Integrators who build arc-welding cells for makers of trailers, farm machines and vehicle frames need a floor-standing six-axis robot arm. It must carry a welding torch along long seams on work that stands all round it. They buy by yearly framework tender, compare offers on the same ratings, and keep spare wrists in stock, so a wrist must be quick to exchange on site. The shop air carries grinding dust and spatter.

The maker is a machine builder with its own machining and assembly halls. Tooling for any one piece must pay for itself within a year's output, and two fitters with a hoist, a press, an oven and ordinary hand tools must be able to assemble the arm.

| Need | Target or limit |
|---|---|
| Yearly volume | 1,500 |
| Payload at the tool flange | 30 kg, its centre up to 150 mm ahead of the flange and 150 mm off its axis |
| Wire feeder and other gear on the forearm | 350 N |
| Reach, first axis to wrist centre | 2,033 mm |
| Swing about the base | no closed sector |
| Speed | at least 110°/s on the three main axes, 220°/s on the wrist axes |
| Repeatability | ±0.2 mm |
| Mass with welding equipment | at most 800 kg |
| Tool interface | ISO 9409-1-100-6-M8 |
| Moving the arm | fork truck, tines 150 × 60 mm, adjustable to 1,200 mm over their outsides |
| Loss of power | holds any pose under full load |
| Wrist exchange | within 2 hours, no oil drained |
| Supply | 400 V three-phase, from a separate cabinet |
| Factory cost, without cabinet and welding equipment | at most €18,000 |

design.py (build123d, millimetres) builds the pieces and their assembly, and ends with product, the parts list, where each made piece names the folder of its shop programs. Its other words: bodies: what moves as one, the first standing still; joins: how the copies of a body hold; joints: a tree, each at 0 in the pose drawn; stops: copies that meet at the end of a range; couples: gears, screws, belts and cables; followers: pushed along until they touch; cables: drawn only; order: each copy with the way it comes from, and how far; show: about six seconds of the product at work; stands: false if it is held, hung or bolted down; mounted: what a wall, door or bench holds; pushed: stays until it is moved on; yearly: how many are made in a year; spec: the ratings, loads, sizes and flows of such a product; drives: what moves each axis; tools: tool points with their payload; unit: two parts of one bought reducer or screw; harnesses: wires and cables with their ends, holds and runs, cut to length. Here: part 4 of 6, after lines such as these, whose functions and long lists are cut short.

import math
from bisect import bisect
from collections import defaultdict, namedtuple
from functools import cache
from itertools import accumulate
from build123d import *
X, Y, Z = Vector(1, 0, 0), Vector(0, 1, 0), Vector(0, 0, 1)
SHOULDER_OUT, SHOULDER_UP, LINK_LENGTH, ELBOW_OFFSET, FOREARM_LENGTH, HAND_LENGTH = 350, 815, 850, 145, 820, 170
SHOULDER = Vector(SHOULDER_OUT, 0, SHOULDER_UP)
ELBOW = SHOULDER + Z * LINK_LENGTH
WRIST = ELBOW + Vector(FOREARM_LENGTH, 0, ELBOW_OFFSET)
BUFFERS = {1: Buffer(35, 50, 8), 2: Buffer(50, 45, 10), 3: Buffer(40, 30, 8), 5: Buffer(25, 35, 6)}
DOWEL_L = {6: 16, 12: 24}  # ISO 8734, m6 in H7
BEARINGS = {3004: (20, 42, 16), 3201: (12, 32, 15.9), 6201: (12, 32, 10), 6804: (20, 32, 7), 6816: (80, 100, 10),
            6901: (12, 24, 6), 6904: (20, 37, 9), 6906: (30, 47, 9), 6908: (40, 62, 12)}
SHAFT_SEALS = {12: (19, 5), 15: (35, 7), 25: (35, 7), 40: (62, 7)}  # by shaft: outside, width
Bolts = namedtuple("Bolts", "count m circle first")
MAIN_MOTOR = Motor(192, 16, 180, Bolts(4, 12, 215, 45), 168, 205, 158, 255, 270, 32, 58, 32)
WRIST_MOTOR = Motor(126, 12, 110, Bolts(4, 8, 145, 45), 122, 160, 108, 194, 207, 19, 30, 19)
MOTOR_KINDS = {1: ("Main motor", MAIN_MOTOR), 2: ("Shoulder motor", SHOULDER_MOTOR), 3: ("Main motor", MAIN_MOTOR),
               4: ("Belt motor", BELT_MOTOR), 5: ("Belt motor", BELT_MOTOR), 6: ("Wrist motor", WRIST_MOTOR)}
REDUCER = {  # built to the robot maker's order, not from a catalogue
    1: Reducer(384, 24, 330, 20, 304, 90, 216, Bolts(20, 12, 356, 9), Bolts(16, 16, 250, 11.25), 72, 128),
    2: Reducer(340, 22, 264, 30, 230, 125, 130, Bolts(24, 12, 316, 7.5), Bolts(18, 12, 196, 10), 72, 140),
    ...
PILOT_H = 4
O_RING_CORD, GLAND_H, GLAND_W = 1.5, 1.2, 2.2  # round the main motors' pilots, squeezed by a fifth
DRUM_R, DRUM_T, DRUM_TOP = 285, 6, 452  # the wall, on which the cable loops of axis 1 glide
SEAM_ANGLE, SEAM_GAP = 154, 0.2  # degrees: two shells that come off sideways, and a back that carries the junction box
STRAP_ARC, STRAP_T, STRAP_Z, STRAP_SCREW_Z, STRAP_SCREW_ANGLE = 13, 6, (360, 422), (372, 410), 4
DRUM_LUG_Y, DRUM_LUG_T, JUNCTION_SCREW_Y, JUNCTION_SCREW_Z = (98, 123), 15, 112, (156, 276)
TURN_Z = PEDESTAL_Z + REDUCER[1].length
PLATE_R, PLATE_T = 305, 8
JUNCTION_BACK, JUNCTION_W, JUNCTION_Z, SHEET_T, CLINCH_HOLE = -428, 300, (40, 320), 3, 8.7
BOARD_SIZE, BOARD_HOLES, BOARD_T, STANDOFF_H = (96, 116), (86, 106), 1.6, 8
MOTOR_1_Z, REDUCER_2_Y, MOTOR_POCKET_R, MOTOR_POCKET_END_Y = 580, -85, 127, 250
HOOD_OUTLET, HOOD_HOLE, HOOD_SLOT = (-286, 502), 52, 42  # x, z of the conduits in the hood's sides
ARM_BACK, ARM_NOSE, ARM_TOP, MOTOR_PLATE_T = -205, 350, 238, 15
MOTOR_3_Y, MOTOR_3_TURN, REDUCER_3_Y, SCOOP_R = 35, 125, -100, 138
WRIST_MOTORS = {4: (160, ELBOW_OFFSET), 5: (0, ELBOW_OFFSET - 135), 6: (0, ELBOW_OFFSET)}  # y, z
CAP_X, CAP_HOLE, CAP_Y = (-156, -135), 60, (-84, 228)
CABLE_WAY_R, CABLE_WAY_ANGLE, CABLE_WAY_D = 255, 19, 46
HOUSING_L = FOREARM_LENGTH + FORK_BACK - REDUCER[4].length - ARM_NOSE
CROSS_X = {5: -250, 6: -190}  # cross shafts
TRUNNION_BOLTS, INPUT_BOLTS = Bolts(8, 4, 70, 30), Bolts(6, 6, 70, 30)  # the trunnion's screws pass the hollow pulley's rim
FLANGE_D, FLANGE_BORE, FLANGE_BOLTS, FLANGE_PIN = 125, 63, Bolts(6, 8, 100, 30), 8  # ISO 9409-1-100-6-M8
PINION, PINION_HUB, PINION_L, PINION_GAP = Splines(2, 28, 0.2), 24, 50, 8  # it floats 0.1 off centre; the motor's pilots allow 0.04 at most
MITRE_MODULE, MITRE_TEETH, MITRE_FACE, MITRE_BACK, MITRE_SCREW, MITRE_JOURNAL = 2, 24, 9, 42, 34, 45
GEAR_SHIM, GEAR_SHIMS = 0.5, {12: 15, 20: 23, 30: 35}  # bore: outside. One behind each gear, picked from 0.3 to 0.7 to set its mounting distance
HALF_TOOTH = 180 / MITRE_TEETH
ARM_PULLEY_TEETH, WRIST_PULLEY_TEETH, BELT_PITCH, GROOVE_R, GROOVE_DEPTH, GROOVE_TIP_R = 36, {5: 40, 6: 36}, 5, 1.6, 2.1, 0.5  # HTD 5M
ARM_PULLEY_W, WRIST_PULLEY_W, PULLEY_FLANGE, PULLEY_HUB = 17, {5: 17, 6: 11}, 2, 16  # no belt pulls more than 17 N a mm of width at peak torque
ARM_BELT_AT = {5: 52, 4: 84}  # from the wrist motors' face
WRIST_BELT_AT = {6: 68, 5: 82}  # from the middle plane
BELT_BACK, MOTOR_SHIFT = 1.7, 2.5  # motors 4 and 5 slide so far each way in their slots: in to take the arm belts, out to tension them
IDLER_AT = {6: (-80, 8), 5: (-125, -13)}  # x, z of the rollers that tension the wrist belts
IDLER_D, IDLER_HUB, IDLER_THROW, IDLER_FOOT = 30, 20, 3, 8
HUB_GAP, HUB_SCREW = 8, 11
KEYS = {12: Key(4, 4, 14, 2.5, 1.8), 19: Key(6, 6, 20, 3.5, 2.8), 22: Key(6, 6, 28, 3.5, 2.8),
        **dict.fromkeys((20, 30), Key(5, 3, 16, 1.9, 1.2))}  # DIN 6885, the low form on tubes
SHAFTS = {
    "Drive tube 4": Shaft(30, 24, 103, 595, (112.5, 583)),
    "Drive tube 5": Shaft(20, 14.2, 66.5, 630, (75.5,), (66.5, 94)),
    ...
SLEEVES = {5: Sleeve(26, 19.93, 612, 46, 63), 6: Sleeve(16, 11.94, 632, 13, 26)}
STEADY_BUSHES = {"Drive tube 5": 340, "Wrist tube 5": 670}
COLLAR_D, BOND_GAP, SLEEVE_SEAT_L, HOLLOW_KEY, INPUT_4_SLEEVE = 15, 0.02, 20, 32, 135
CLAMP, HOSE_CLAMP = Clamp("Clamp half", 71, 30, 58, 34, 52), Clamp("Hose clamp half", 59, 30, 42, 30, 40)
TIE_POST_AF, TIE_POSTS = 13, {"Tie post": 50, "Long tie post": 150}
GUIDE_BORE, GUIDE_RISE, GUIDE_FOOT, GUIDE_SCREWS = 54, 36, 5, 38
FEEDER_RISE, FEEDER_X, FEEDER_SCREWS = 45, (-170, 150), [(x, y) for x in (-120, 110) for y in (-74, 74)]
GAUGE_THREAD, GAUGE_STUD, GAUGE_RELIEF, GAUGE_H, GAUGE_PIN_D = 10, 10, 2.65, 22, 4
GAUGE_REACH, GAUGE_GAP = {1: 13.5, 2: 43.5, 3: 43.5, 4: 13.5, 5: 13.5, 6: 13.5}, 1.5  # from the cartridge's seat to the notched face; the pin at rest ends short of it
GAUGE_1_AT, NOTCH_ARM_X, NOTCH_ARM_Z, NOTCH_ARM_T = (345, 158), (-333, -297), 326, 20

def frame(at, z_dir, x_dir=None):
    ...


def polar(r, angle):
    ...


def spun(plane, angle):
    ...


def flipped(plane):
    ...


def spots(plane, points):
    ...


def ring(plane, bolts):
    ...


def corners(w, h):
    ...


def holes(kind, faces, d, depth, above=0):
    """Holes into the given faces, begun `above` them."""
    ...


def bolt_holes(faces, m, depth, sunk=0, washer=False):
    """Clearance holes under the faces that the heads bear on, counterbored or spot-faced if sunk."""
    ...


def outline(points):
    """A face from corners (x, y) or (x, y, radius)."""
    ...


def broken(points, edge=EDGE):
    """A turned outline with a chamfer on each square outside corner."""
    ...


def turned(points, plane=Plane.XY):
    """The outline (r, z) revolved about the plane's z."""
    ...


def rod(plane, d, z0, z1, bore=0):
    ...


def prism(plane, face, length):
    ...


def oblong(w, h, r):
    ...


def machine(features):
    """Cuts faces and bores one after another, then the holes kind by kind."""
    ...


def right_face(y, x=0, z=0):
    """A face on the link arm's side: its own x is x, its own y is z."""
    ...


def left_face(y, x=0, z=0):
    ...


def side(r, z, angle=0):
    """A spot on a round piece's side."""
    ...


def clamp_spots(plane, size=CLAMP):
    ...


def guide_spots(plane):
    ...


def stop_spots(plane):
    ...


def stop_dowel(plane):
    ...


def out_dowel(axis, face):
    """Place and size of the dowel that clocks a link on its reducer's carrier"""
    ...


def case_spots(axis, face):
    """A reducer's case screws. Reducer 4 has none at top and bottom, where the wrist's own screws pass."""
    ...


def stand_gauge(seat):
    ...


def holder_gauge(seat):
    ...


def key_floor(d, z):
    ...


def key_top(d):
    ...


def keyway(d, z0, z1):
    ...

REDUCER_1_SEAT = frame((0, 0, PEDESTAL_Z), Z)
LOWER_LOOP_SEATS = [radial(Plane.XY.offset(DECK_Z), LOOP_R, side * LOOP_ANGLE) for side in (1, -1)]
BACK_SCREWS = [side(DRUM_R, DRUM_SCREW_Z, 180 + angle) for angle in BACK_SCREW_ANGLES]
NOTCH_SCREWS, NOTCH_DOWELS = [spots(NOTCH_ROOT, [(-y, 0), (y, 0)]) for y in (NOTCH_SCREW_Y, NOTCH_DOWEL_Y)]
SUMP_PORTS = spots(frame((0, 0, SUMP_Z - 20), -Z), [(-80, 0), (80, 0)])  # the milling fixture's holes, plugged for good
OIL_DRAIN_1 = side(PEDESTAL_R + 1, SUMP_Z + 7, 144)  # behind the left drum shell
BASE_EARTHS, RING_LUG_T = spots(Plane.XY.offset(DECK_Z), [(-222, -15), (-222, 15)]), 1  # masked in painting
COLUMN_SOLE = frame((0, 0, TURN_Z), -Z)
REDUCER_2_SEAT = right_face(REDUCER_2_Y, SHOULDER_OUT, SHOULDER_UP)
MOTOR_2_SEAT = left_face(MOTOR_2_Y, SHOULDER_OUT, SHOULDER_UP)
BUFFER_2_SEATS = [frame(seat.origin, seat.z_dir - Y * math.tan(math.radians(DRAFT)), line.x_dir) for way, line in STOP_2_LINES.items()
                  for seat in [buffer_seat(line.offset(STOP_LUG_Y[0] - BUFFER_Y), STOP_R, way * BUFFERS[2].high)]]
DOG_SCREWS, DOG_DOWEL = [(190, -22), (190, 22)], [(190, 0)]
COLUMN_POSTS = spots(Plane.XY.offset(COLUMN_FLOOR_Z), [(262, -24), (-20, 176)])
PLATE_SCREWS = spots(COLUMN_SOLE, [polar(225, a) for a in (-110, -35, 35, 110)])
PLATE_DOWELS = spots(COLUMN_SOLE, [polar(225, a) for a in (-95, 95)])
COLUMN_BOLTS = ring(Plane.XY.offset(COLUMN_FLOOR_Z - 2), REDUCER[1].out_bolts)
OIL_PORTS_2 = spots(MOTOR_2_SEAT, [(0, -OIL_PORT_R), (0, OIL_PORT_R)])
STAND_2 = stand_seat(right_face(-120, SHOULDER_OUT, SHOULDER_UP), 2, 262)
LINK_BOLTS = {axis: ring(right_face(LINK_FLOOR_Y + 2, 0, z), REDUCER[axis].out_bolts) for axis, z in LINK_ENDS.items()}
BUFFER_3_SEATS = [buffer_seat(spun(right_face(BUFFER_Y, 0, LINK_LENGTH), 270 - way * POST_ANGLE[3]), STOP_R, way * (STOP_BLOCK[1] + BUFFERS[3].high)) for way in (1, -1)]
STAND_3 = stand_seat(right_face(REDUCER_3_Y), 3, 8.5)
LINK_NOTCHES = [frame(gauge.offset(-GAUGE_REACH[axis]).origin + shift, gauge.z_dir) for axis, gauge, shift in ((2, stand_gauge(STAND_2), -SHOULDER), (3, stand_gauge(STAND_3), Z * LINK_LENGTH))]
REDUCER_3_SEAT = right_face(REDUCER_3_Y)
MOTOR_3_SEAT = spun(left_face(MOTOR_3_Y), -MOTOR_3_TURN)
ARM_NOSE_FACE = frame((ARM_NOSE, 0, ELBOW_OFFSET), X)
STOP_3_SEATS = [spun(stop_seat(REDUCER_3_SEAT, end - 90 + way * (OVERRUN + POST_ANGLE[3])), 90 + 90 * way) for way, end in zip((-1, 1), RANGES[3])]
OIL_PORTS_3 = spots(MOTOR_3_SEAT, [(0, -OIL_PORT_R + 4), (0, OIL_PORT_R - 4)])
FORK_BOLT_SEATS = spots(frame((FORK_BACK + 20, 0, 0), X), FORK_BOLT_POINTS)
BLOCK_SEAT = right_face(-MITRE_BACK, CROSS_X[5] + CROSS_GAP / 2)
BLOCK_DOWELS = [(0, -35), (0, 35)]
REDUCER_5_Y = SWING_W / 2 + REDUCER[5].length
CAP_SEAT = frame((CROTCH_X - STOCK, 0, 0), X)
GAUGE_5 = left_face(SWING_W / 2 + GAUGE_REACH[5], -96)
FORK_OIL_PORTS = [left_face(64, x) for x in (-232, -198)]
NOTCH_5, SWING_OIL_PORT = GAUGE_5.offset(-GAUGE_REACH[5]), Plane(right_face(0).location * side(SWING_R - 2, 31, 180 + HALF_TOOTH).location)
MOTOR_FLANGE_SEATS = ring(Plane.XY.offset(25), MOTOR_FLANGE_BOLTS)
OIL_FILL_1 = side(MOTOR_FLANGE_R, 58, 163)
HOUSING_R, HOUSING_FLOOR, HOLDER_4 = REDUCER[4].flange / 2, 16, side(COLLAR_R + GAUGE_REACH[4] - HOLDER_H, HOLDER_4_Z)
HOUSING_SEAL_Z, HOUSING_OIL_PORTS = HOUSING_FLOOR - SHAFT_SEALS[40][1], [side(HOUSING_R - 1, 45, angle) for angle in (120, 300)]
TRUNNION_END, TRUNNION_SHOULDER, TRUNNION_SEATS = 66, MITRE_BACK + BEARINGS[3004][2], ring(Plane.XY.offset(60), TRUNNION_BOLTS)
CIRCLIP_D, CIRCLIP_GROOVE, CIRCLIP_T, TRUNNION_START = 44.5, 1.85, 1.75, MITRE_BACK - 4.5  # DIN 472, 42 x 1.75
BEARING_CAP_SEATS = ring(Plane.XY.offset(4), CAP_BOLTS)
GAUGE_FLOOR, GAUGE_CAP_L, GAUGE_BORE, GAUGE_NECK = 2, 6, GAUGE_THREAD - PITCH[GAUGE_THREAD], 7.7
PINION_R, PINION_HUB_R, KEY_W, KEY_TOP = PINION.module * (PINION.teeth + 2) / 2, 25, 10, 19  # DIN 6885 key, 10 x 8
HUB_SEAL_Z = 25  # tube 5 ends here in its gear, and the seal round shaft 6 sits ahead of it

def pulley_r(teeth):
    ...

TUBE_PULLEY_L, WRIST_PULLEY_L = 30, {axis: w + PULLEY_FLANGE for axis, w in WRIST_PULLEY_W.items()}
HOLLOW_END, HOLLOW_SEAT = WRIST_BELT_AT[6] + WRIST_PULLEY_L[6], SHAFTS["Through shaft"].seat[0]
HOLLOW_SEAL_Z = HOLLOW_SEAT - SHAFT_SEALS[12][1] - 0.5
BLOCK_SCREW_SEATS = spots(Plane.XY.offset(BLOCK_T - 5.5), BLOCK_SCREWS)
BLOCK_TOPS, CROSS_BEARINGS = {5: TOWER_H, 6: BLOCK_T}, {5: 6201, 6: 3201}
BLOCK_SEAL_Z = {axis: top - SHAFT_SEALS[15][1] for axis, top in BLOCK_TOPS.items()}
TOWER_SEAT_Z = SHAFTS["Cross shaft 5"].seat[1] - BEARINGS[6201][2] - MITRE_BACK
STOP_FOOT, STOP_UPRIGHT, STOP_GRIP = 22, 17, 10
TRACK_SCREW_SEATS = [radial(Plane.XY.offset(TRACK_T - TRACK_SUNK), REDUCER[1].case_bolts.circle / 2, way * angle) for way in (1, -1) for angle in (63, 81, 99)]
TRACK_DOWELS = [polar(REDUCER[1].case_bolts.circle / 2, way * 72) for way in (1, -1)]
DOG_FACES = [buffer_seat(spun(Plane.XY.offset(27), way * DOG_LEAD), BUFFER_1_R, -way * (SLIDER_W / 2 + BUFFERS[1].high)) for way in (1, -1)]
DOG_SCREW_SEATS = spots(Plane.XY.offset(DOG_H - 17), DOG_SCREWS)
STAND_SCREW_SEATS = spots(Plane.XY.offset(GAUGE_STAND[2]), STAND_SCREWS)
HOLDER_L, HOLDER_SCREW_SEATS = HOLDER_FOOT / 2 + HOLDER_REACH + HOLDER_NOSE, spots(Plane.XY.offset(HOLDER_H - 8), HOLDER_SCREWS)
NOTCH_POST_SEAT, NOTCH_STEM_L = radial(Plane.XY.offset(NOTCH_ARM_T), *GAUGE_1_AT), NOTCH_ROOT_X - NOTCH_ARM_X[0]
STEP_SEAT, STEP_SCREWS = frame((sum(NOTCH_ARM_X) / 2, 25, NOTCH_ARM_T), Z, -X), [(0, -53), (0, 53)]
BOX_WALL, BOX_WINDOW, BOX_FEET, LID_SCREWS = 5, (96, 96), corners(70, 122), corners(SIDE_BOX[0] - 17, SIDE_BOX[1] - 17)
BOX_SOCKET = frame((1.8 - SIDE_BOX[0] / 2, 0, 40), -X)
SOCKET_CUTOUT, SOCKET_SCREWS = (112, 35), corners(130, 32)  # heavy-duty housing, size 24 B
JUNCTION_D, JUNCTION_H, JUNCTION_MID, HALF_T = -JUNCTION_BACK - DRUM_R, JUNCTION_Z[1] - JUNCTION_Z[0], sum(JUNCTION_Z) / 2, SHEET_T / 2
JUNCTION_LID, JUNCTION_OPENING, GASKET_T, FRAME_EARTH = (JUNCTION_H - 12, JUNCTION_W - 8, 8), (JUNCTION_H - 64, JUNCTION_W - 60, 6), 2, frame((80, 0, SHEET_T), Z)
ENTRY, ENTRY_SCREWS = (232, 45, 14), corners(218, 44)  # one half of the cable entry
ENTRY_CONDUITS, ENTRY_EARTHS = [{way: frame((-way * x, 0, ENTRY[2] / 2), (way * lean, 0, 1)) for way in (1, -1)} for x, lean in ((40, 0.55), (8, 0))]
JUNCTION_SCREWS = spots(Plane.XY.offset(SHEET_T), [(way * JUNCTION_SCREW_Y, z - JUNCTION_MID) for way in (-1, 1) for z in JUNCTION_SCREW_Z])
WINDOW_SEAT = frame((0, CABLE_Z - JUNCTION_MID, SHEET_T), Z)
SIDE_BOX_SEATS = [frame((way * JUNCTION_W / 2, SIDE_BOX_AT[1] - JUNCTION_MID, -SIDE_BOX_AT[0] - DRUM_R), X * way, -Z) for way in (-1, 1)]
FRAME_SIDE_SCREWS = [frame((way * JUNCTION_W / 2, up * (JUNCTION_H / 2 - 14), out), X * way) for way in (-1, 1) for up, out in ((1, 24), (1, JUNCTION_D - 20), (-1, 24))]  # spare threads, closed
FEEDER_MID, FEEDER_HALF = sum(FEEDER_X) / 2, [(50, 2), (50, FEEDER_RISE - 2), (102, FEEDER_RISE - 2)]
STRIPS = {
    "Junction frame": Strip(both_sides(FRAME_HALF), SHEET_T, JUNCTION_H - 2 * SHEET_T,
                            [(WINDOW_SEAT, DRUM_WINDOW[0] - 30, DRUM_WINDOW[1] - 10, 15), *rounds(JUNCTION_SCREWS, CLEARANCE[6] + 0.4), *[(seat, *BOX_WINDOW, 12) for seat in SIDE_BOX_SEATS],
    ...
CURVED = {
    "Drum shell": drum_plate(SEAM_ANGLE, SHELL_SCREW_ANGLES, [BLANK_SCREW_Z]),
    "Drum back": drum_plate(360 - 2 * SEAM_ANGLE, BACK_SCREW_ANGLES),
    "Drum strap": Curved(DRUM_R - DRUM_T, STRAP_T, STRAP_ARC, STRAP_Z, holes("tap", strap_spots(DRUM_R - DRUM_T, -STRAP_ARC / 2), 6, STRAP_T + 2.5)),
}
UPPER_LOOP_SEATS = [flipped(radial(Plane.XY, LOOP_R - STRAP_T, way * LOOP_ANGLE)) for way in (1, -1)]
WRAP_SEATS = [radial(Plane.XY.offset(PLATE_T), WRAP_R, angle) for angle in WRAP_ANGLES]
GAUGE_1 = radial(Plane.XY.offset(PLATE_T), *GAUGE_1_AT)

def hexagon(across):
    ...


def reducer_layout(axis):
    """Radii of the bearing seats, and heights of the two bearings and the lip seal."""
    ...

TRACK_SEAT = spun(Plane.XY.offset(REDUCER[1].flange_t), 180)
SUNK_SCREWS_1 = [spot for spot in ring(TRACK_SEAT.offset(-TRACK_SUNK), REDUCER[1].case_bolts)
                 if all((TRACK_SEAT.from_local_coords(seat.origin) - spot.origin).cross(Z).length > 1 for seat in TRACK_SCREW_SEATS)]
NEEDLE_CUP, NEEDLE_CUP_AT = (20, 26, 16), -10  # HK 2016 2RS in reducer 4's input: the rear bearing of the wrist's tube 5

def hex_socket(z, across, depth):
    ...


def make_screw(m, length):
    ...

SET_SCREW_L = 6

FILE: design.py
@cache
def make_set_screw():
    with BuildPart() as part:
        add(turned([(0, -SET_SCREW_L), (2.4, -SET_SCREW_L), (3, 0.6 - SET_SCREW_L), (3, 0), (0, 0)]))
        hex_socket(0, 3, 2.7)
    return part.part


@cache
def make_screw_plug(m, length):
    with BuildPart() as part:
        add(turned(broken([(0, -length), (m / 2, -length), (m / 2, 0), (0, 0)])))
        hex_socket(0, m / 2 - 1, length / 2)
    return part.part


@cache
def make_dowel(d):
    r, half = d / 2 + 0.006, DOWEL_L[d] / 2
    with BuildPart() as part:
        add(turned(broken([(0, -half), (r, -half), (r, half), (0, half)])))
    return part.part


@cache
def make_key(d):
    key = KEYS[d]
    with BuildPart() as part:
        extrude(oblong(key.length, key.w, key.w / 2), key.h)
    return part.part


@cache
def make_bearing_ring(size, inner):
    bore, outside, width = BEARINGS[size]
    between = bore + 0.32 * (outside - bore)  # without balls or needles
    with BuildPart() as part:
        add(rod(Plane.XY, between, 0, width, bore) if inner else turned(broken([(between / 2 + 0.05, 0), (outside / 2, 0), (outside / 2, width), (between / 2 + 0.05, width)], 0.3)))
    return part.part


COUPLING_AT, COUPLING_L, COUPLING_HUB, COUPLING_R, COUPLING_GRIP = 6, 44, 14, 20, 7
COUPLING_SCREWS = [frame((COUPLING_GRIP, 14, COUPLING_HUB / 2), X), frame((COUPLING_GRIP, 11, COUPLING_L - COUPLING_HUB / 2), X)]
COUPLING_TAPS = holes("tap", [seat.offset(-COUPLING_GRIP - 0.5) for seat in COUPLING_SCREWS], 4, 18)


def make_coupling():
    near, far, small = COUPLING_HUB, COUPLING_L - COUPLING_HUB, SHAFTS["Drive shaft 6"].d / 2 - BOND_GAP
    bellows = [(COUPLING_R - 3.5 + 3 * (k % 2), near + k * (far - near) / 10) for k in range(11)]
    with BuildPart() as part:
        add(turned(broken([(WRIST_MOTOR.shaft / 2, 0), (COUPLING_R, 0), (COUPLING_R, near), *bellows, (COUPLING_R, far), (COUPLING_R, COUPLING_L), (small, COUPLING_L),
                           (small, far), (COUPLING_R - 4.5, far), (COUPLING_R - 4.5, near), (WRIST_MOTOR.shaft / 2, near)])))
        add(keyway(WRIST_MOTOR.shaft, 0, near), mode=Mode.SUBTRACT)
        with Locations((0, 0, 0), (0, 0, far)):
            Box(1, COUPLING_R, COUPLING_HUB, align=(Align.CENTER, Align.MIN, Align.MIN), mode=Mode.SUBTRACT)
        machine(bolt_holes(COUPLING_SCREWS, 4, COUPLING_GRIP - 0.4, 15) + COUPLING_TAPS)
    return part.part


GAUGE_HEAD_Z = GAUGE_H - GAUGE_CAP_L - 3


@cache
def make_gauge_pin(reach):
    r, tip = GAUGE_PIN_D / 2 - 0.005, GAUGE_GAP - reach
    with BuildPart() as part:
        add(turned([(0, tip), (0.3, tip), (r, tip + 2), (r, GAUGE_HEAD_Z), (4, GAUGE_HEAD_Z), (4, GAUGE_HEAD_Z + 3), (0, GAUGE_HEAD_Z + 3)]))
    return part.part


@cache
def make_gauge_spring():
    with BuildPart() as part:
        add(rod(Plane.XY, 6.7, 0, GAUGE_HEAD_Z - GAUGE_FLOOR, 5.9))
    return part.part


@cache
def make_steady_bush():
    with BuildPart() as part:
        add(rod(Plane.XY, 14, 0, 15, 12.06))
    return part.part


def belt_loop(wheels, out):
    """The face inside a line that runs `out` from the wheels (centre, radius), anticlockwise; a roller on the belt's back has a negative radius."""
    spans = []
    for (a, ra), (b, rb) in zip(wheels, wheels[1:] + wheels[:1]):
        normal = (b - a).normalized().rotate(Axis.Z, -math.degrees(math.acos((ra - rb) / (b - a).length)))
        spans.append(Edge.make_line(a + normal * (ra + out), b + normal * (rb + out)))
    return Face(Wire([edge for a, b in zip(spans, spans[1:] + spans[:1]) for edge in (a, Edge.make_tangent_arc(a @ 1, a % 1, b @ 0))]))


def toothed_belt(wheels, width):
    with BuildPart() as part:
        with BuildSketch():
            add(belt_loop(wheels, BELT_BACK))  # the belt's teeth are left out
            add(belt_loop(wheels, 0.02), mode=Mode.SUBTRACT)
        extrude(amount=width / 2 - 0.1, both=True)
    return part.part


def make_arm_belt(axis):
    return toothed_belt([(X * x, pulley_r(ARM_PULLEY_TEETH)) for x in (0, math.dist(WRIST_MOTORS[axis], WRIST_MOTORS[6]))], 15)


def make_wrist_belt(axis):
    pulleys, roller = [(X * x, pulley_r(WRIST_PULLEY_TEETH[axis])) for x in (0, CROSS_X[axis])], (Vector(IDLER_AT[axis]), -IDLER_D / 2 - BELT_BACK - 0.02)
    return toothed_belt([*pulleys[::1 if axis == 5 else -1], roller], WRIST_PULLEY_W[axis] - 2)


@cache
def make_idler_hub(axis):
    with BuildPart() as part:
        add(rod(Plane.XY, IDLER_HUB, 0, WRIST_PULLEY_W[axis] + 1))
        machine(bolt_holes([frame((-IDLER_THROW, 0, IDLER_FOOT), Z)], 5, IDLER_FOOT, 11))
    return part.part


@cache
def make_idler_roller(axis):
    with BuildPart() as part:
        add(turned(broken([(IDLER_HUB / 2 + 0.05, 1), (IDLER_D / 2, 1), (IDLER_D / 2, WRIST_PULLEY_W[axis] + 1), (IDLER_HUB / 2 + 0.05, WRIST_PULLEY_W[axis] + 1)])))
    return part.part


def make_shim_ring():
    with BuildPart() as part:
        add(rod(Plane.XY, 46.9, 0, 2, 37.1))
    return part.part


@cache
def make_gear_shim(bore):
    with BuildPart() as part:
        add(rod(Plane.XY, GEAR_SHIMS[bore], -GEAR_SHIM, 0, bore + 0.1))
    return part.part


def make_circlip():
    with BuildPart() as part:
        with BuildSketch():
            Circle(CIRCLIP_D / 2)
            with Locations((0.7, 0)):
                Circle(CIRCLIP_D / 2 - 3.4, mode=Mode.SUBTRACT)
            with PolarLocations(18.6, 2, -20, 80):
                Circle(2.3)
                Circle(1.25, mode=Mode.SUBTRACT)
            add(outline([(0, 0), polar(30, -14), polar(30, 14)]), mode=Mode.SUBTRACT)
        extrude(amount=-CIRCLIP_T)
    return part.part


@cache
def make_motor_o_ring():
    with BuildPart() as part:
        Torus((MAIN_MOTOR.pilot + O_RING_CORD) / 2, O_RING_CORD / 2)
    return part.part


@cache
def make_clinch_nut():
    with BuildPart() as part:
        add(turned([(3, -0.9), (CLINCH_HOLE / 2, -0.9), (CLINCH_HOLE / 2, 0), (5.5, 0), (5.5, 4), (3, 4)]))
    return part.part


@cache
def make_earth_screw():
    """An M6 screw with a captive serrated lock washer, 10 long under the washer"""
    washer = 0.7
    with BuildPart() as part:
        add(Pos(Z=washer) * make_screw(6, 10 + washer))
        add(rod(Plane.XY, 11, 0, washer))
    return part.part


@cache
def make_button_screw(length):
    with BuildPart() as part:
        add(turned([(0, -length), (3, -length), (3, 0), (5.25, 0), (5.25, 0.8), (3.2, 3.3, 2), (0, 3.3)]))
        hex_socket(3.3, 4, 2.1)
    return part.part


@cache
def make_buffer(axis):
    d, high, stud = BUFFERS[axis]
    with BuildPart() as part:
        add(turned([(0, -12), (stud / 2, -12), (stud / 2, 0), (d / 2, 0), (d / 2, high, 4), (0, high)]))
    return part.part


@cache
def make_tie_post(name):
    with BuildPart() as part:
        extrude(hexagon(TIE_POST_AF), TIE_POSTS[name])
        add(rod(Plane.XY, 8, -12, 0))
    return part.part


@cache
def make_sealing_cap():
    with BuildPart() as part:
        add(turned([(0, 0), (CAP_HOLE / 2 - 2, 0), (CAP_HOLE / 2 - 2, -9), (CAP_HOLE / 2 - 1, -9), (CAP_HOLE / 2 + 0.15, -7), (CAP_HOLE / 2 + 0.15, 0), (36, 0), (36, 2), (28, 5), (0, 6)]))
    return part.part


@cache
def make_clamp_half(size):
    rise = size.high / 2
    with BuildPart() as part:
        extrude(oblong(size.length, size.width, 4), rise)
        add(rod(right_face(0, 0, rise), size.bore, -size.width, size.width), mode=Mode.SUBTRACT)
        machine(bolt_holes(clamp_spots(Plane.XY.offset(rise), size), 6, rise))
    return part.part


@cache
def make_sliding_holder():
    r = GUIDE_BORE / 2
    with BuildPart() as part:
        extrude(oblong(32, GUIDE_SCREWS + 14, 5), GUIDE_FOOT)
        extrude(oblong(26, 16, 2), GUIDE_RISE - r - 1)
        add(turned([(r, -13, 4), (r + 7, -13, 2), (r + 7, 13, 2), (r, 13, 4)], right_face(0, 0, GUIDE_RISE)))
        machine(bolt_holes(guide_spots(Plane.XY.offset(GUIDE_FOOT)), 6, GUIDE_FOOT))
    return part.part


@cache
def make_standoff():
    with BuildPart() as part:
        add(rod(Plane.XY, 4.2, 0, STANDOFF_H, 3))
    return part.part


def make_resolver_board():
    with BuildPart() as part:
        with BuildSketch():
            Rectangle(*BOARD_SIZE)
            with Locations(*corners(*BOARD_HOLES)):
                Circle(1.6, mode=Mode.SUBTRACT)
        extrude(amount=BOARD_T)
    return part.part


def make_motor_socket():
    with BuildPart() as part:
        extrude(oblong(142, 45, 4), 4)
        extrude(oblong(120, 43, 5), 30)
        extrude(oblong(110, 34, 5), -8)
        extrude(Plane.XY.offset(30) * oblong(112, 35, 2), -14, mode=Mode.SUBTRACT)
        with Locations((0, -25, 22), (0, 25, 22)):
            Box(96, 8, 8)
        machine(bolt_holes(spots(Plane.XY.offset(4), SOCKET_SCREWS), 4, 4))
    return part.part


@cache
def make_cable_entry():
    w, h, t = ENTRY
    with BuildPart() as part:
        extrude(outline([(-w / 2, 0), (-w / 2, -h, 6), (w / 2, -h, 6), (w / 2, 0)]), t)
        add([rod(bore, d, -25, 25) for bores, d in ((ENTRY_CONDUITS, CLAMP.bore), (ENTRY_EARTHS, 4.8)) for bore in bores.values()], mode=Mode.SUBTRACT)
        machine(bolt_holes(spots(Plane.XY.offset(t), ENTRY_SCREWS[::2]), 6, t))
    return part.part


def make_column_grommet():
    with BuildPart() as part:
        add(turned([(9, -6, 2), (23.1, -6), (22.8, 6), (9, 6, 2)]))
    return part.part


def make_arm_grommet():
    r = CABLE_WAY_D / 2
    with BuildPart() as part:
        add(turned([(r - 2, -12, 1), (r + 1.8, -12), (r + 2, 0), (r + 5, 0), (r + 5, 4, 1), (r - 2, 4, 3)]))
    return part.part


@cache
def make_hood_collar():
    bore, r = CLAMP.bore / 2 + 2.5, HOOD_HOLE / 2 + 0.1
    with BuildPart() as part:
        add(turned([(bore, -5, 1), (r - 0.5, -5), (r, -3), (r, 0), (r + 8, 0), (r + 8, 5, 1), (r + 4, 5), (r + 4, 10, 2), (bore, 10, 3)]))
    return part.part


def make_data_socket():
    with BuildPart() as part:
        add(turned([(0, -7), (10, -7), (10, 0), (14, 0), (14, 6), (11.5, 6), (11.5, 24), (9.5, 24), (9.5, 12), (0, 12)]))
    return part.part


# ======== Bought: welding equipment
FEEDER_BOX, FEEDER_INLET, FEEDER_OUTLET = (-150, 118, 64, 205), (-172, 0, 112), (140, 0, 112)  # back, front, half width, height
FEEDER_PORTS = {"flow": (-24, 172), "return": (0, 172), "current": (24, 172), "gas": (-12, 150), "control": (12, 150)}  # y, z
TORCH_PORTS, TORCH_PORT_Z, TORCH_PORT_L = {"flow": -24, "return": 0, "stop": 24}, 168, 26  # on the front: y, then their height and length
EURO_THREAD, EURO_L, TORCH_PLUG_L, TORCH_TAILS = 33, 14, 140, frame((0, 26, 105), Y)  # Euro central connector, M33 x 2


def make_wire_feeder():
    back, front, half, high = FEEDER_BOX
    with BuildPart() as part:
        extrude(Pos(FEEDER_MID, 0) * oblong(FEEDER_X[1] - FEEDER_X[0], 164, 8), 4)
        extrude(Plane.YZ.offset(-84) * outline([(-half, 4), (half, 4), (half, high, 14), (-half, high, 24)]), front + 84)
        extrude(Plane.YZ.offset(back) * outline([(-40, 4), (50, 4), (50, high - 12, 10), (-40, high - 12, 10)]), 70)
        extrude(Plane.YZ.offset(back - 12) * outline([(-36, 4), (36, 4), (36, 130, 6), (-36, 130, 6)]), 12)
        add(turned(broken([(0, 0), (42, 0), (42, 92), (0, 92)], 6), left_face(40, -100, 160)))
        # Louvres of the drive cover
        with Locations(right_face(-half, 17, 122)):
            with GridLocations(92, 18, 2, 3):
                Box(70, 7, 8, mode=Mode.SUBTRACT)
        # Wire inlet, torch outlet, and the couplings for water, current, gas and control
        add(rod(frame(FEEDER_INLET, X), 20, 0, 14))
        add(turned([(0, -24), (23, -24), (23, 0), (EURO_THREAD / 2, 0), (EURO_THREAD / 2, EURO_L), (0, EURO_L)], frame(FEEDER_OUTLET, X)))
        for y, z in FEEDER_PORTS.values():
            add(rod(frame((back, y, z), -X), 15, -2, 14))
        for y in TORCH_PORTS.values():
            add(rod(frame((front, y, TORCH_PORT_Z), X), 15, -2, TORCH_PORT_L))
        machine(bolt_holes(spots(Plane.XY.offset(4), FEEDER_SCREWS), 6, 4))
    return part.part


TORCH_PLUG_TAP = holes("tap", [flipped(Plane.XY)], EURO_THREAD, EURO_L + 2)


def make_torch_plug():
    with BuildPart() as part:
        add(turned(broken([(0, 0), (26, 0), (26, 26), (22, 26), (22, 120), (16, TORCH_PLUG_L), (0, TORCH_PLUG_L)], 1.5)))
        add(prism(TORCH_TAILS, oblong(40, 18, 6), -22))
        machine(TORCH_PLUG_TAP)
    return part.part


SENSOR_L, SENSOR_BOLTS = 165, Bolts(4, 6, 44, 45)
SENSOR_SOCKET = side(48, 115, 60)  # M8, 3-pole, of its normally closed contact
SENSOR_TAPS = holes("tap", ring(Plane.XY.offset(SENSOR_L), SENSOR_BOLTS), 6, 16)


def make_collision_sensor():
    with BuildPart() as part:
        add(turned(broken([(0, -5), (FLANGE_BORE / 2 - 0.02, -5), (FLANGE_BORE / 2 - 0.02, 0), (FLANGE_D / 2, 0), (FLANGE_D / 2, 10), (30, 10), (20, 30), (20, 100), (42, 100), (42, SENSOR_L), (0, SENSOR_L)], 1.5)))
        add(rod(SENSOR_SOCKET, 11, -8, 0))
        machine(bolt_holes(ring(Plane.XY.offset(10), FLANGE_BOLTS), 8, 10) + SENSOR_TAPS)
    return part.part


TORCH_SLOPE, TORCH_BEND = 19, 26
TORCH_BACK = frame((0, 186, -76), Z.rotate(Axis.X, TORCH_SLOPE))
TORCH_PIGTAIL = frame(TORCH_BACK.from_local_coords((0, -27, 55)), -TORCH_BACK.y_dir)


def make_welding_torch():
    knee = TORCH_BACK.offset(215)
    with BuildPart() as part:
        extrude(outline([(-34, -34, 20), (34, -34, 20), (34, 30), (14, 150), (-14, 150), (-34, 30)]), 12)
        add(turned([(0, 0), (17, 0), (24, 8), (24, 78), (21, 80), (21, 120), (10, 128), (10, 215), (0, 215)], TORCH_BACK))
        add(rod(TORCH_PIGTAIL, 10, -6, 0))
        with Locations(knee.origin):
            Sphere(11)
        add(turned([(0, 0), (9.5, 0), (9.5, 62), (13, 64), (13, 115), (9, 136), (0, 136)], frame(knee.origin, Z.rotate(Axis.X, TORCH_SLOPE + TORCH_BEND))))
        machine(bolt_holes(ring(Plane.XY.offset(12), SENSOR_BOLTS), 6, 12))
    return part.part


# ======== Where each copy goes, in the order of assembly
# Screws are class 10.9, and 12.9 on reducers, wrist and stops. Screws and set screws go in with thread locker, which also seals the holes that run into an
# oil room or a box; keyed hubs go on with retaining compound, and machined lids, covers and flanges with liquid sealant. None of these is drawn
# The wrist has two oil rooms: reducer 4 with the fork's gears, and reducers 5 and 6 with the swing body's gears. Axes 4 and 5 turn their plugs up to fill and down to drain.
places, bodies, joins, order, benches = defaultdict(list), defaultdict(list), [], [], []


def within(parent, plane):
    return Plane((parent.location if isinstance(parent, Plane) else Location(parent)) * plane.location)


def place(name, plane, body):
    places[name].append(plane.location)
    bodies[body].append(f"{name}-{len(places[name])}")
    return bodies[body][-1]


def step(copies, way=None, travel=None, **more):
    (benches[-1] if benches else order).append({"put": list(copies), **({"from": way, "travel": travel} if travel else {}), **more})


def fit(name, plane, body, travel=None, **more):
    """Puts one piece in, from its own +z, or from its -z if travel is negative."""
    copy = place(name, plane, body)
    step([copy], plane.z_dir * math.copysign(1, travel or 1), abs(travel or 0), **more)
    return copy


def fit_each(name, planes, body, travel):
    """Puts in several pieces, in one step for each direction."""
    ways = defaultdict(list)
    for plane in planes:
        ways[tuple(round(v, 5) + 0 for v in plane.z_dir)].append(place(name, plane, body))
    for way, copies in ways.items():
        step(copies, way, travel)


def screws(m, length, planes, body, parent=Plane.XY, washer=False):
    fit_each(f"{'Washer screw' if washer else 'Screw'} M{m}x{length}", [within(parent, p) for p in planes], body, length + 2)


def pressed(name, plane, body, travel, into):
    joins.append([fit(name, plane, body, travel), into, "press"])


def dowels(d, planes, body, into):
    for plane in planes:
        pressed(f"Dowel {d}", plane, body, DOWEL_L[d], into)


def clock(axis, face, body):
    spot, d = out_dowel(axis, face)
    dowels(d, [spot], body, f"Reducer {axis} carrier-1")


def begin_group():
    benches.append([])


def end_group(name, way=None, travel=None, **more):
    steps = benches.pop()
    (benches[-1] if benches else order).append({"group": name, "steps": steps})
    step(["@" + name], way, travel, **more)


def begin_with_nuts(name, plane, body):
    """Starts a group with a bent strip and its clinch nuts."""
    begin_group()
    sheet = fit(name, plane, body)
    for face in STRIPS[name].nuts:
        joins.append([fit("Clinch nut", within(plane, flipped(face.offset(-STRIPS[name].t))), body, 5), sheet, "press"])


def round_the_base(name, middle):
    return spun(Plane.XY, middle + CURVED[name].arc / 2)


def set_screw(hub, z, tip_r, body):
    fit("Set screw M6", within(hub, side(tip_r + SET_SCREW_L, z)), body, 20)


def key(d, line, z, body, *path):
    seat = within(line, key_floor(d, z))
    fit("Key {}x{}x{}".format(*KEYS[d]), seat, body, path=list(path) or [seat.z_dir * 20])


def bearing(size, plane, inner_body, outer_body, travel, shaft, housing, on_shaft="press"):
    # The outer ring gets retaining compound as well as its press: aluminium lets go when warm, and the fits in steel are light
    inner, outer = place(f"Bearing {size} inner", plane, inner_body), place(f"Bearing {size} outer", plane, outer_body)
    step([inner, outer], plane.z_dir * math.copysign(1, travel), abs(travel))
    joins.extend([[inner, shaft, on_shaft], [outer, housing, "press"]])


def gauge(axis, seat, body):
    begin_group()
    fit("Gauge cartridge", seat, body)
    fit("Gauge spring", seat.offset(GAUGE_FLOOR), body, GAUGE_H)
    fit("Long gauge pin" if axis in (2, 3) else "Gauge pin", seat, body, GAUGE_H + GAUGE_REACH[axis])
    fit("Gauge cap", seat.offset(GAUGE_H), body, GAUGE_CAP_L + 2)
    end_group(f"gauge {axis}", seat.z_dir, GAUGE_REACH[axis] + 25)


def gauge_on_stand(axis, seat, body):
    fit("Gauge stand", seat, body, 40)
    screws(5, 55, STAND_SCREW_SEATS, body, seat)
    gauge(axis, stand_gauge(seat), body)


def gauge_on_holder(axis, seat, body):
    fit("Gauge holder", seat, body, 20)
    screws(4, 20, HOLDER_SCREW_SEATS, body, seat)
    gauge(axis, holder_gauge(seat), body)


def motor(axis, plane, body, rotor_body, shaft_turn=0):
    kind, size = MOTOR_KINDS[axis]
    case, stator, *_ = fixed = [place(f"{kind} {part}", plane, body) for part in ("case", "stator", "brake", "resolver")]
    rotor = place(f"{kind} rotor", spun(plane, shaft_turn), rotor_body)
    step([*fixed, rotor])
    motors[axis] = dict(case=case, stator=stator, rotor=rotor, plane=plane, body=body, size=size)


def reducer(axis, plane, case_body, out_body, input_body, travel, input_turn=0):
    _, _, rear, front, _ = reducer_layout(axis)
    name = f"Reducer {axis}"
    step([place(f"{name} case", plane, case_body), place(f"{name} carrier", plane, out_body), place(f"{name} input", spun(plane, input_turn), input_body),
          *[place(f"{name} bearing", plane.offset(z), case_body) for z in (rear[0], front[0])], place(f"{name} seal", plane, case_body), place(f"{name} O ring", plane, case_body),
          *[place(f"{name} {part}", plane.offset(z), input_body) for part, z in (("inner seal", 10), ("needle cup", NEEDLE_CUP_AT)) if axis == 4]],
         plane.z_dir * math.copysign(1, travel), abs(travel))


def case_screws(axis, plane, length, body):
    unit = REDUCER[axis]
    screws(unit.case_bolts.m, length, case_spots(axis, plane.offset(unit.flange_t)), body)


def main_motor(axis, seat, body, turn, travel):
    plane = spun(flipped(seat), turn)
    begin_group()
    motor(axis, plane, body, f"rotor {axis}")
    fit("Motor O ring", plane.offset(GLAND_H / 2), body, 70)
    fit("Motor pinion", plane.offset(PINION_GAP), f"rotor {axis}", 60)
    set_screw(plane.offset(PINION_GAP), HUB_SCREW, KEY_TOP, f"rotor {axis}")
    end_group(f"motor {axis}", seat.z_dir, travel)
    size = motors[axis]["size"]
    screws(12, 35 + size.raised, ring(seat.offset(size.flange_t + size.raised), size.bolts), body)


def clamp(name, seat, body, size=CLAMP, thread=7):
    """The lower half of a block clamp. The upper half and the screws follow once the conduit lies in it."""
    clamps[name] = {"by": fit(size.name, seat, body, 40), "at": seat.offset(size.high / 2).origin, "along": seat.y_dir}
    open_clamps.append((name, seat, body, size, thread))


def close_clamps():
    while open_clamps:
        name, seat, body, size, thread = open_clamps.pop(0)
        clamps[name]["after"] = fit(size.name, flipped(seat.offset(size.high)), body, -40)
        screws(6, size.high + thread, clamp_spots(seat.offset(size.high), size), body)


def mitre(line, z, body, bore=12):
    fit(f"Gear shim {bore}", line.offset(MITRE_BACK), body, -40)
    key(bore, line, z, body, line.x_dir * 4, line.z_dir * -25)
    fit(f"Mitre gear {bore}", line, body, -40)
    set_screw(line, MITRE_SCREW, key_top(bore), body)


def steady_bush(tube, travel):
    # The drawn bore is too coarse for a press fit, so the bush is set in retaining compound
    joins.append([fit("Steady bush", DRIVE_LINE.offset(STEADY_BUSHES[tube]), "tube 5", travel), tube + "-1", "glue"])


def sleeve(axis, shaft, body):
    pressed(f"Spline sleeve {axis}", DRIVE_LINE.offset(SLEEVES[axis].start), body, SLEEVES[axis].length, shaft)


motors, clamps, open_clamps, plugs = {}, {}, [], {}

# Base and axis 1
fit("Base frame", Plane.XY, "base")
dowels(6, NOTCH_DOWELS, "base", "Base frame-1")
fit_each("Oil plug", [*SUMP_PORTS, OIL_DRAIN_1.offset(-1)], "base", 20)
for name, seat in zip(("arm low", "column low"), LOWER_LOOP_SEATS):
    clamp(name, seat, "base", thread=12)
reducer(1, REDUCER_1_SEAT, "base", "column", "rotor 1", 60)
screws(12, 30, SUNK_SCREWS_1, "base", REDUCER_1_SEAT)
TRACK = within(REDUCER_1_SEAT, TRACK_SEAT)
dowels(12, spots(TRACK, TRACK_DOWELS), "base", "Reducer 1 case-1")
fit("Stop track", TRACK, "base", 80)
screws(12, 50, TRACK_SCREW_SEATS, "base", TRACK)
fit("Stop slider", TRACK, "trailing stop", 80)
fit_each("Earth screw", [seat.offset(RING_LUG_T) for seat in BASE_EARTHS], "base", 12)
begin_group()
drum_back = fit("Drum back", round_the_base("Drum back", 180), "base")
drum_lugs = [place("Drum lug", frame(Z * (z - way * DRUM_LUG_T / 2), Z * way), "base") for z in JUNCTION_SCREW_Z for way in (1, -1)]
step(drum_lugs, -X, 30)
joins += [[lug, drum_back, "weld"] for lug in drum_lugs]
STRAP_SCREWS = {(seam, way): [side(DRUM_R, z, seam + way * STRAP_SCREW_ANGLE) for z in STRAP_SCREW_Z] for seam in (SEAM_ANGLE, 0, -SEAM_ANGLE) for way in (1, -1)}
for way in (1, -1):
    step([place("Drum strap", round_the_base("Drum strap", way * SEAM_ANGLE), "base")], -side(1, 0, way * SEAM_ANGLE).z_dir, 30)
    fit_each("Button screw", STRAP_SCREWS[way * SEAM_ANGLE, way], "base", 14)

end_group("drum back", -X, 80)
screws(6, 16, BACK_SCREWS, "base")
JUNCTION = frame((-DRUM_R, 0, JUNCTION_MID), -X, -Y)
JUNCTION_COVER = frame((JUNCTION_BACK, 0, JUNCTION_MID), -X, Z)
begin_with_nuts("Junction frame", JUNCTION, "base")
begin_with_nuts("Junction cover", JUNCTION_COVER, "base")
end_group("junction cover", -X, 160)
joins.append(["Junction cover-1", "Junction frame-1", "weld"])  # MAG, a tight seam that also closes the corners
fit_each("Blank screw", [within(JUNCTION, seat) for seat in FRAME_SIDE_SCREWS], "base", 8)
end_group("junction box", -X, 60)
screws(6, 12, JUNCTION_SCREWS, "base", JUNCTION)
fit("Earth screw", within(JUNCTION, FRAME_EARTH.offset(RING_LUG_T)), "base", 12)
CABLE_ENTRY = within(JUNCTION, WINDOW_SEAT)
fit("Cable entry", CABLE_ENTRY, "base", path=[X * -20, Z * 30, X * -150])
screws(6, 20, spots(CABLE_ENTRY.offset(ENTRY[2]), ENTRY_SCREWS[::2]), "base")
NOTCH_BRACKET = Plane.XY.offset(NOTCH_ARM_Z)
begin_group()
fit("Notch bracket", NOTCH_BRACKET, "base")
pressed("Notch post", within(NOTCH_BRACKET, NOTCH_POST_SEAT), "base", 20, "Notch bracket-1")
end_group("notch bracket", -X, 110)
screws(8, 160, [spot.offset(NOTCH_STEM_L) for spot in NOTCH_SCREWS], "base")
fit("Gauge bracket", within(NOTCH_BRACKET, STEP_SEAT), "base", 20)
screws(6, 10, spots(STEP_SEAT.offset(SHEET_T), STEP_SCREWS), "base", NOTCH_BRACKET)
MOTOR_BOX, BOARD_BOX = [within(JUNCTION, seat) for seat in SIDE_BOX_SEATS]
MOTOR_SOCKET, DATA_SOCKET = within(MOTOR_BOX, BOX_SOCKET), within(BOARD_BOX, BOX_SOCKET)
for name, box in (("Motor box", MOTOR_BOX), ("Board box", BOARD_BOX)):
    fit(name, box, "base", 40)
    screws(6, 12, spots(box.offset(BOX_WALL), BOX_FEET), "base")
fit("Data socket", DATA_SOCKET, "base", 20)
fit("Motor socket", MOTOR_SOCKET, "base", 20)
screws(4, 10, spots(MOTOR_SOCKET.offset(4), SOCKET_SCREWS), "base")

TURN_PLATE = Plane.XY.offset(TURN_Z - PLATE_T)
begin_group()
fit("Column", Plane.XY, "column")
dowels(6, PLATE_DOWELS, "column", "Column-1")
fit("Turn plate", TURN_PLATE, "column", -30)
screws(8, 20, [s.offset(PLATE_T) for s in PLATE_SCREWS], "column")
for name, seat in zip(("arm high", "column high", "arm wrap", "column wrap"), UPPER_LOOP_SEATS + WRAP_SEATS):
    clamp(name, within(TURN_PLATE, seat), "column")
fit_each("Oil plug", OIL_PORTS_2, "column", 20)
dowels(12, spots(COLUMN_SOLE, DOG_DOWEL), "column", "Column-1")
fit("Stop dog", COLUMN_SOLE, "column", 30)
screws(16, 50, DOG_SCREW_SEATS, "column", COLUMN_SOLE)
fit_each("Buffer 1", [within(COLUMN_SOLE, face) for face in DOG_FACES], "column", 14)
gauge(1, within(TURN_PLATE, GAUGE_1), "column")
for name, seat in zip(TIE_POSTS, COLUMN_POSTS):
    fit(name, seat, "column", path=[Z * 14, -Vector(seat.origin.X, seat.origin.Y), Z * -220])
end_group("column", Z, 200)
fit_each("Screw M16x45", COLUMN_BOLTS, "column", 520)
CARRIER_1 = Plane.XY.offset(TURN_Z + PILOT_H)
begin_group()
fit("Motor flange", CARRIER_1, "column")
fit("Oil plug", within(CARRIER_1, OIL_FILL_1.offset(-1)), "column", 20)
end_group("motor flange", Z, 520)
screws(10, 40, MOTOR_FLANGE_SEATS, "column", CARRIER_1)
main_motor(1, Plane.XY.offset(MOTOR_1_Z), "column", 90, 480)

# Axis 2
reducer(2, REDUCER_2_SEAT, "column", "link arm", "rotor 2", 150)
case_screws(2, REDUCER_2_SEAT, 40, "column")
fit_each("Buffer 2", BUFFER_2_SEATS, "column", 14)
gauge_on_stand(2, STAND_2, "column")
clock(2, REDUCER_2_SEAT.offset(REDUCER[2].length), "link arm")
LINK = Plane(SHOULDER)
step([place("Link arm", LINK, "link arm")], -Y, 200)
screws(12, 50, LINK_BOLTS[2], "link arm", LINK, washer=True)
fit_each("Buffer", [within(LINK, seat) for seat in BUFFER_3_SEATS], "link arm", 14)
main_motor(2, MOTOR_2_SEAT, "column", 0, 265)

# Axis 3
ARM = Plane(ELBOW)
begin_group()
fit("Arm housing", ARM, "arm")
reducer(3, within(ARM, REDUCER_3_SEAT), "arm", "link arm", "rotor 3", 120, MOTOR_3_TURN)
case_screws(3, within(ARM, REDUCER_3_SEAT), 40, "arm")
for seat in STOP_3_SEATS:
    dowels(12, stop_dowel(within(ARM, seat)), "arm", "Arm housing-1")
    fit("Stop block", within(ARM, seat), "arm", 60)
    screws(10, 30, stop_spots(seat.offset(STOP_GRIP)), "arm", ARM)
fit_each("Oil plug", [within(ARM, port) for port in OIL_PORTS_3], "arm", 20)
gauge_on_stand(3, within(ARM, STAND_3), "arm")
clock(3, within(ARM, REDUCER_3_SEAT.offset(REDUCER[3].length)), "link arm")
end_group("arm", Y, 120)
screws(12, 50, LINK_BOLTS[3], "link arm", LINK, washer=True)
main_motor(3, within(ARM, MOTOR_3_SEAT), "arm", 0, 270)

# The forearm's three shafts are nested on the bench. They are measured from the wrist motors' face, with their keys toward the link arm's side
DRIVE_LINE = frame(ELBOW + Vector(ARM_BACK - MOTOR_PLATE_T, 0, ELBOW_OFFSET), X, -Y)
NOSE, HAND = within(ARM, ARM_NOSE_FACE), Plane(WRIST)
HUB_4, HUB_5 = (DRIVE_LINE.offset(ARM_BELT_AT[axis]) for axis in (4, 5))
bearing(6908, HUB_4.offset(TUBE_PULLEY_L), "tube 4", "arm", -130, "Tube pulley 4-1", "Arm housing-1")
begin_group()
fit("Drive tube 4", DRIVE_LINE, "tube 4")
for z in SHAFTS["Drive tube 4"].keys:
    key(30, DRIVE_LINE, z, "tube 4")
fit("Tube pulley 4", HUB_4, "tube 4", -40)
set_screw(HUB_4, TUBE_PULLEY_L - 6, key_top(30), "tube 4")
bearing(6904, HUB_4, "tube 5", "tube 4", -20, "Drive tube 5-1", "Tube pulley 4-1", "glue")
begin_group()
sleeve(5, fit("Drive tube 5", DRIVE_LINE, "tube 5"), "tube 5")
steady_bush("Drive tube 5", -300)
end_group("tube 5", X, 560)
key(20, DRIVE_LINE, SHAFTS["Drive tube 5"].keys[0], "tube 5")
begin_group()
fit("Tube pulley 5", HUB_5, "tube 5")
bearing(6901, HUB_5, "shaft 6", "tube 5", -20, "Drive shaft 6-1", "Tube pulley 5-1", "glue")
end_group("tube pulley 5", -X, 40)
set_screw(HUB_5, TUBE_PULLEY_L - 6, key_top(20), "tube 5")
begin_group()
sleeve(6, fit("Drive shaft 6", DRIVE_LINE, "shaft 6"), "shaft 6")
end_group("shaft 6", X, 660)
end_group("drive shafts", -X, 700)  # a sleeve through the open nose backs the inner ring

# The wrist is built, filled and leak-tested as a unit on the bench. First axis 4
begin_group()
fit("Wrist housing", NOSE, "arm")
pressed("Shaft seal 40", NOSE.offset(HOUSING_SEAL_Z), "arm", 130, "Wrist housing-1")
fit_each("Oil plug", [within(NOSE, port) for port in HOUSING_OIL_PORTS], "arm", 20)
reducer(4, NOSE.offset(HOUSING_L), "arm", "fork", "tube 4", INPUT_4_SLEEVE + 15, 180)
case_screws(4, NOSE.offset(HOUSING_L), 25, "arm")
clock(4, NOSE.offset(HOUSING_L + REDUCER[4].length), "fork")

# The fork takes its gears and the two short inner shafts before it goes on
APEX = {axis: WRIST + X * x for axis, x in CROSS_X.items()}
GEAR_5, GEAR_6 = frame(APEX[5], -X, -Y), frame(APEX[6], X, -Y)
begin_group()
fit("Wrist fork", HAND, "fork")
bearing(6906, GEAR_5.offset(MITRE_JOURNAL), "tube 5", "fork", 50, "Hub gear 20-1", "Wrist fork-1")
fit("Shim ring", GEAR_5.offset(MITRE_JOURNAL + BEARINGS[6906][2]), "fork", 50)  # chosen to suit; it passes the mitre gear's thrust on to the carrier
bearing(6804, GEAR_6.offset(MITRE_JOURNAL), "shaft 6", "fork", 30, "Hub gear 12-1", "Wrist fork-1")
begin_group()
fit("Hub gear 20", GEAR_5, "tube 5")
pressed("Shaft seal 12", GEAR_5.offset(HUB_SEAL_Z - SHAFT_SEALS[12][1] - 0.5), "tube 5", -15, "Hub gear 20-1")
fit("Gear shim 30", GEAR_5.offset(MITRE_JOURNAL), "tube 5", 15)
end_group("hub gear 5", path=[X * 55, Y * -130])
begin_group()
fit("Hub gear 12", GEAR_6, "shaft 6")
fit("Gear shim 20", GEAR_6.offset(MITRE_JOURNAL), "shaft 6", 15)
end_group("hub gear 6", path=[X * -55, Y * -130])
begin_group()
fit("Wrist tube 5", DRIVE_LINE, "tube 5")
steady_bush("Wrist tube 5", -30)
key(20, DRIVE_LINE, SHAFTS["Wrist tube 5"].keys[0], "tube 5")
end_group("wrist tube 5", -X, 80)
set_screw(GEAR_5, MITRE_SCREW, key_top(20), "tube 5")
begin_group()
fit("Wrist shaft 6", DRIVE_LINE, "shaft 6")
key(12, DRIVE_LINE, SHAFTS["Wrist shaft 6"].keys[0], "shaft 6")
end_group("wrist shaft 6", X, 480)
set_screw(GEAR_6, MITRE_SCREW, key_top(12), "shaft 6")
fit("Bearing cap", within(HAND, CAP_SEAT), "fork", 20)
screws(4, 10, BEARING_CAP_SEATS, "fork", within(HAND, CAP_SEAT))
fit_each("Oil plug", [within(HAND, port) for port in FORK_OIL_PORTS], "fork", 20)
gauge(5, within(HAND, GAUGE_5), "fork")
end_group("fork", X, 100)
screws(8, 35, FORK_BOLT_SEATS, "fork", HAND, washer=True)
gauge_on_holder(4, within(NOSE, HOLDER_4), "arm")

# Cross shafts in their bearing block, each turned half a tooth against its mate
BLOCK = within(HAND, BLOCK_SEAT)
CROSS_LINES = {axis: spun(frame(APEX[axis], -Y), HALF_TOOTH) for axis in (6, 5)}
dowels(6, spots(BLOCK, BLOCK_DOWELS), "fork", "Wrist fork-1")
begin_group()
fit("Bearing block", BLOCK, "fork")
for axis, line in CROSS_LINES.items():
    body, shaft = f"cross {axis}", f"Cross shaft {axis}"
    bearing(CROSS_BEARINGS[axis], line.offset(MITRE_BACK), body, "fork", -20, shaft + "-1", "Bearing block-1")
    if axis == 5:
        # The tower's bearing is pressed on to the shaft first. A sleeve on both its rings then takes them in, with the anvil under the other bearing
        begin_group()
        bearing(6201, line.offset(MITRE_BACK + TOWER_SEAT_Z), body, "fork", -60, fit(shaft, line, body), "Bearing block-1")
        end_group("cross shaft 5", line.z_dir, 70)
    else:
        fit(shaft, line, body, 70)
    pressed("Shaft seal 15", line.offset(MITRE_BACK + BLOCK_SEAL_Z[axis]), "fork", 30, "Bearing block-1")
    mitre(line, SHAFTS[shaft].keys[0], body)
    key(12, line, SHAFTS[shaft].keys[1], body)
end_group("cross shafts", -Y, 90)
screws(5, 30, BLOCK_SCREW_SEATS, "fork", BLOCK)
for axis, line in CROSS_LINES.items():
    fit(f"Cross pulley {axis}", flipped(line.offset(WRIST_BELT_AT[axis] + WRIST_PULLEY_L[axis])), f"cross {axis}", -40)
    fit("End screw", line.offset(WRIST_BELT_AT[axis] + PULLEY_HUB), f"cross {axis}", 14)

# Axis 5
PIVOT, REDUCER_5, THROUGH = frame(WRIST, -Y), frame(WRIST + Y * REDUCER_5_Y, -Y), SHAFTS["Through shaft"]
step([place("Swing body", HAND, "hand")], X, 200)
reducer(5, REDUCER_5, "fork", "hand", "through shaft", -50)
screws(8, 55, ring(flipped(REDUCER_5).offset(REDUCER[5].rear), REDUCER[5].out_bolts), "hand")
# The trunnion is built into a cartridge on the press, where a sleeve backs each ring that takes a load; its gear passes through the swing body's bore
HOLLOW = spun(PIVOT, 180 + HALF_TOOTH)
begin_group()
fit("Trunnion", PIVOT, "hand")
bearing(6816, PIVOT.offset(TRUNNION_END - BEARINGS[6816][2]), "hand", "fork", 20, "Trunnion-1", "Wrist fork-1")
bearing(3004, PIVOT.offset(MITRE_BACK), "hollow pulley", "hand", -30, "Hollow pulley-1", "Trunnion-1")
joins.append([fit("Circlip", PIVOT.offset(MITRE_BACK), "hand", -15), "Trunnion-1", "snap"])
pressed("Shaft seal 25", PIVOT.offset(TRUNNION_SHOULDER + 1), "hand", 20, "Trunnion-1")
begin_group()
fit("Hollow pulley", HOLLOW, "hollow pulley")
pressed("Shaft seal 12", PIVOT.offset(HOLLOW_SEAL_Z), "hollow pulley", 20, "Hollow pulley-1")
end_group("hollow pulley", -Y, 60)
mitre(HOLLOW, HOLLOW_KEY, "hollow pulley", 20)
begin_group()
fit("Through shaft", PIVOT, "through shaft")
bearing(6901, PIVOT.offset(HOLLOW_SEAT), "through shaft", "hollow pulley", -180, "Through shaft-1", "Hollow pulley-1")
end_group("through shaft", -Y, 200)
end_group("trunnion", -Y, 200)
screws(TRUNNION_BOLTS.m, 20, TRUNNION_SEATS, "hand", PIVOT)
fit("Oil plug", within(HAND, SWING_OIL_PORT), "hand", 20)
key(12, PIVOT, THROUGH.keys[1], "through shaft")
fit("Wrist pulley", PIVOT.offset(WRIST_BELT_AT[5]), "through shaft", 30)
fit("End screw", PIVOT.offset(WRIST_BELT_AT[5] + PULLEY_HUB), "through shaft", 14)
key(12, PIVOT, THROUGH.keys[0], "through shaft", Y * 20)
fit("End screw", flipped(PIVOT.offset(THROUGH.start)), "through shaft", 14)
fit("Round cover", flipped(REDUCER_5), "fork", 30)
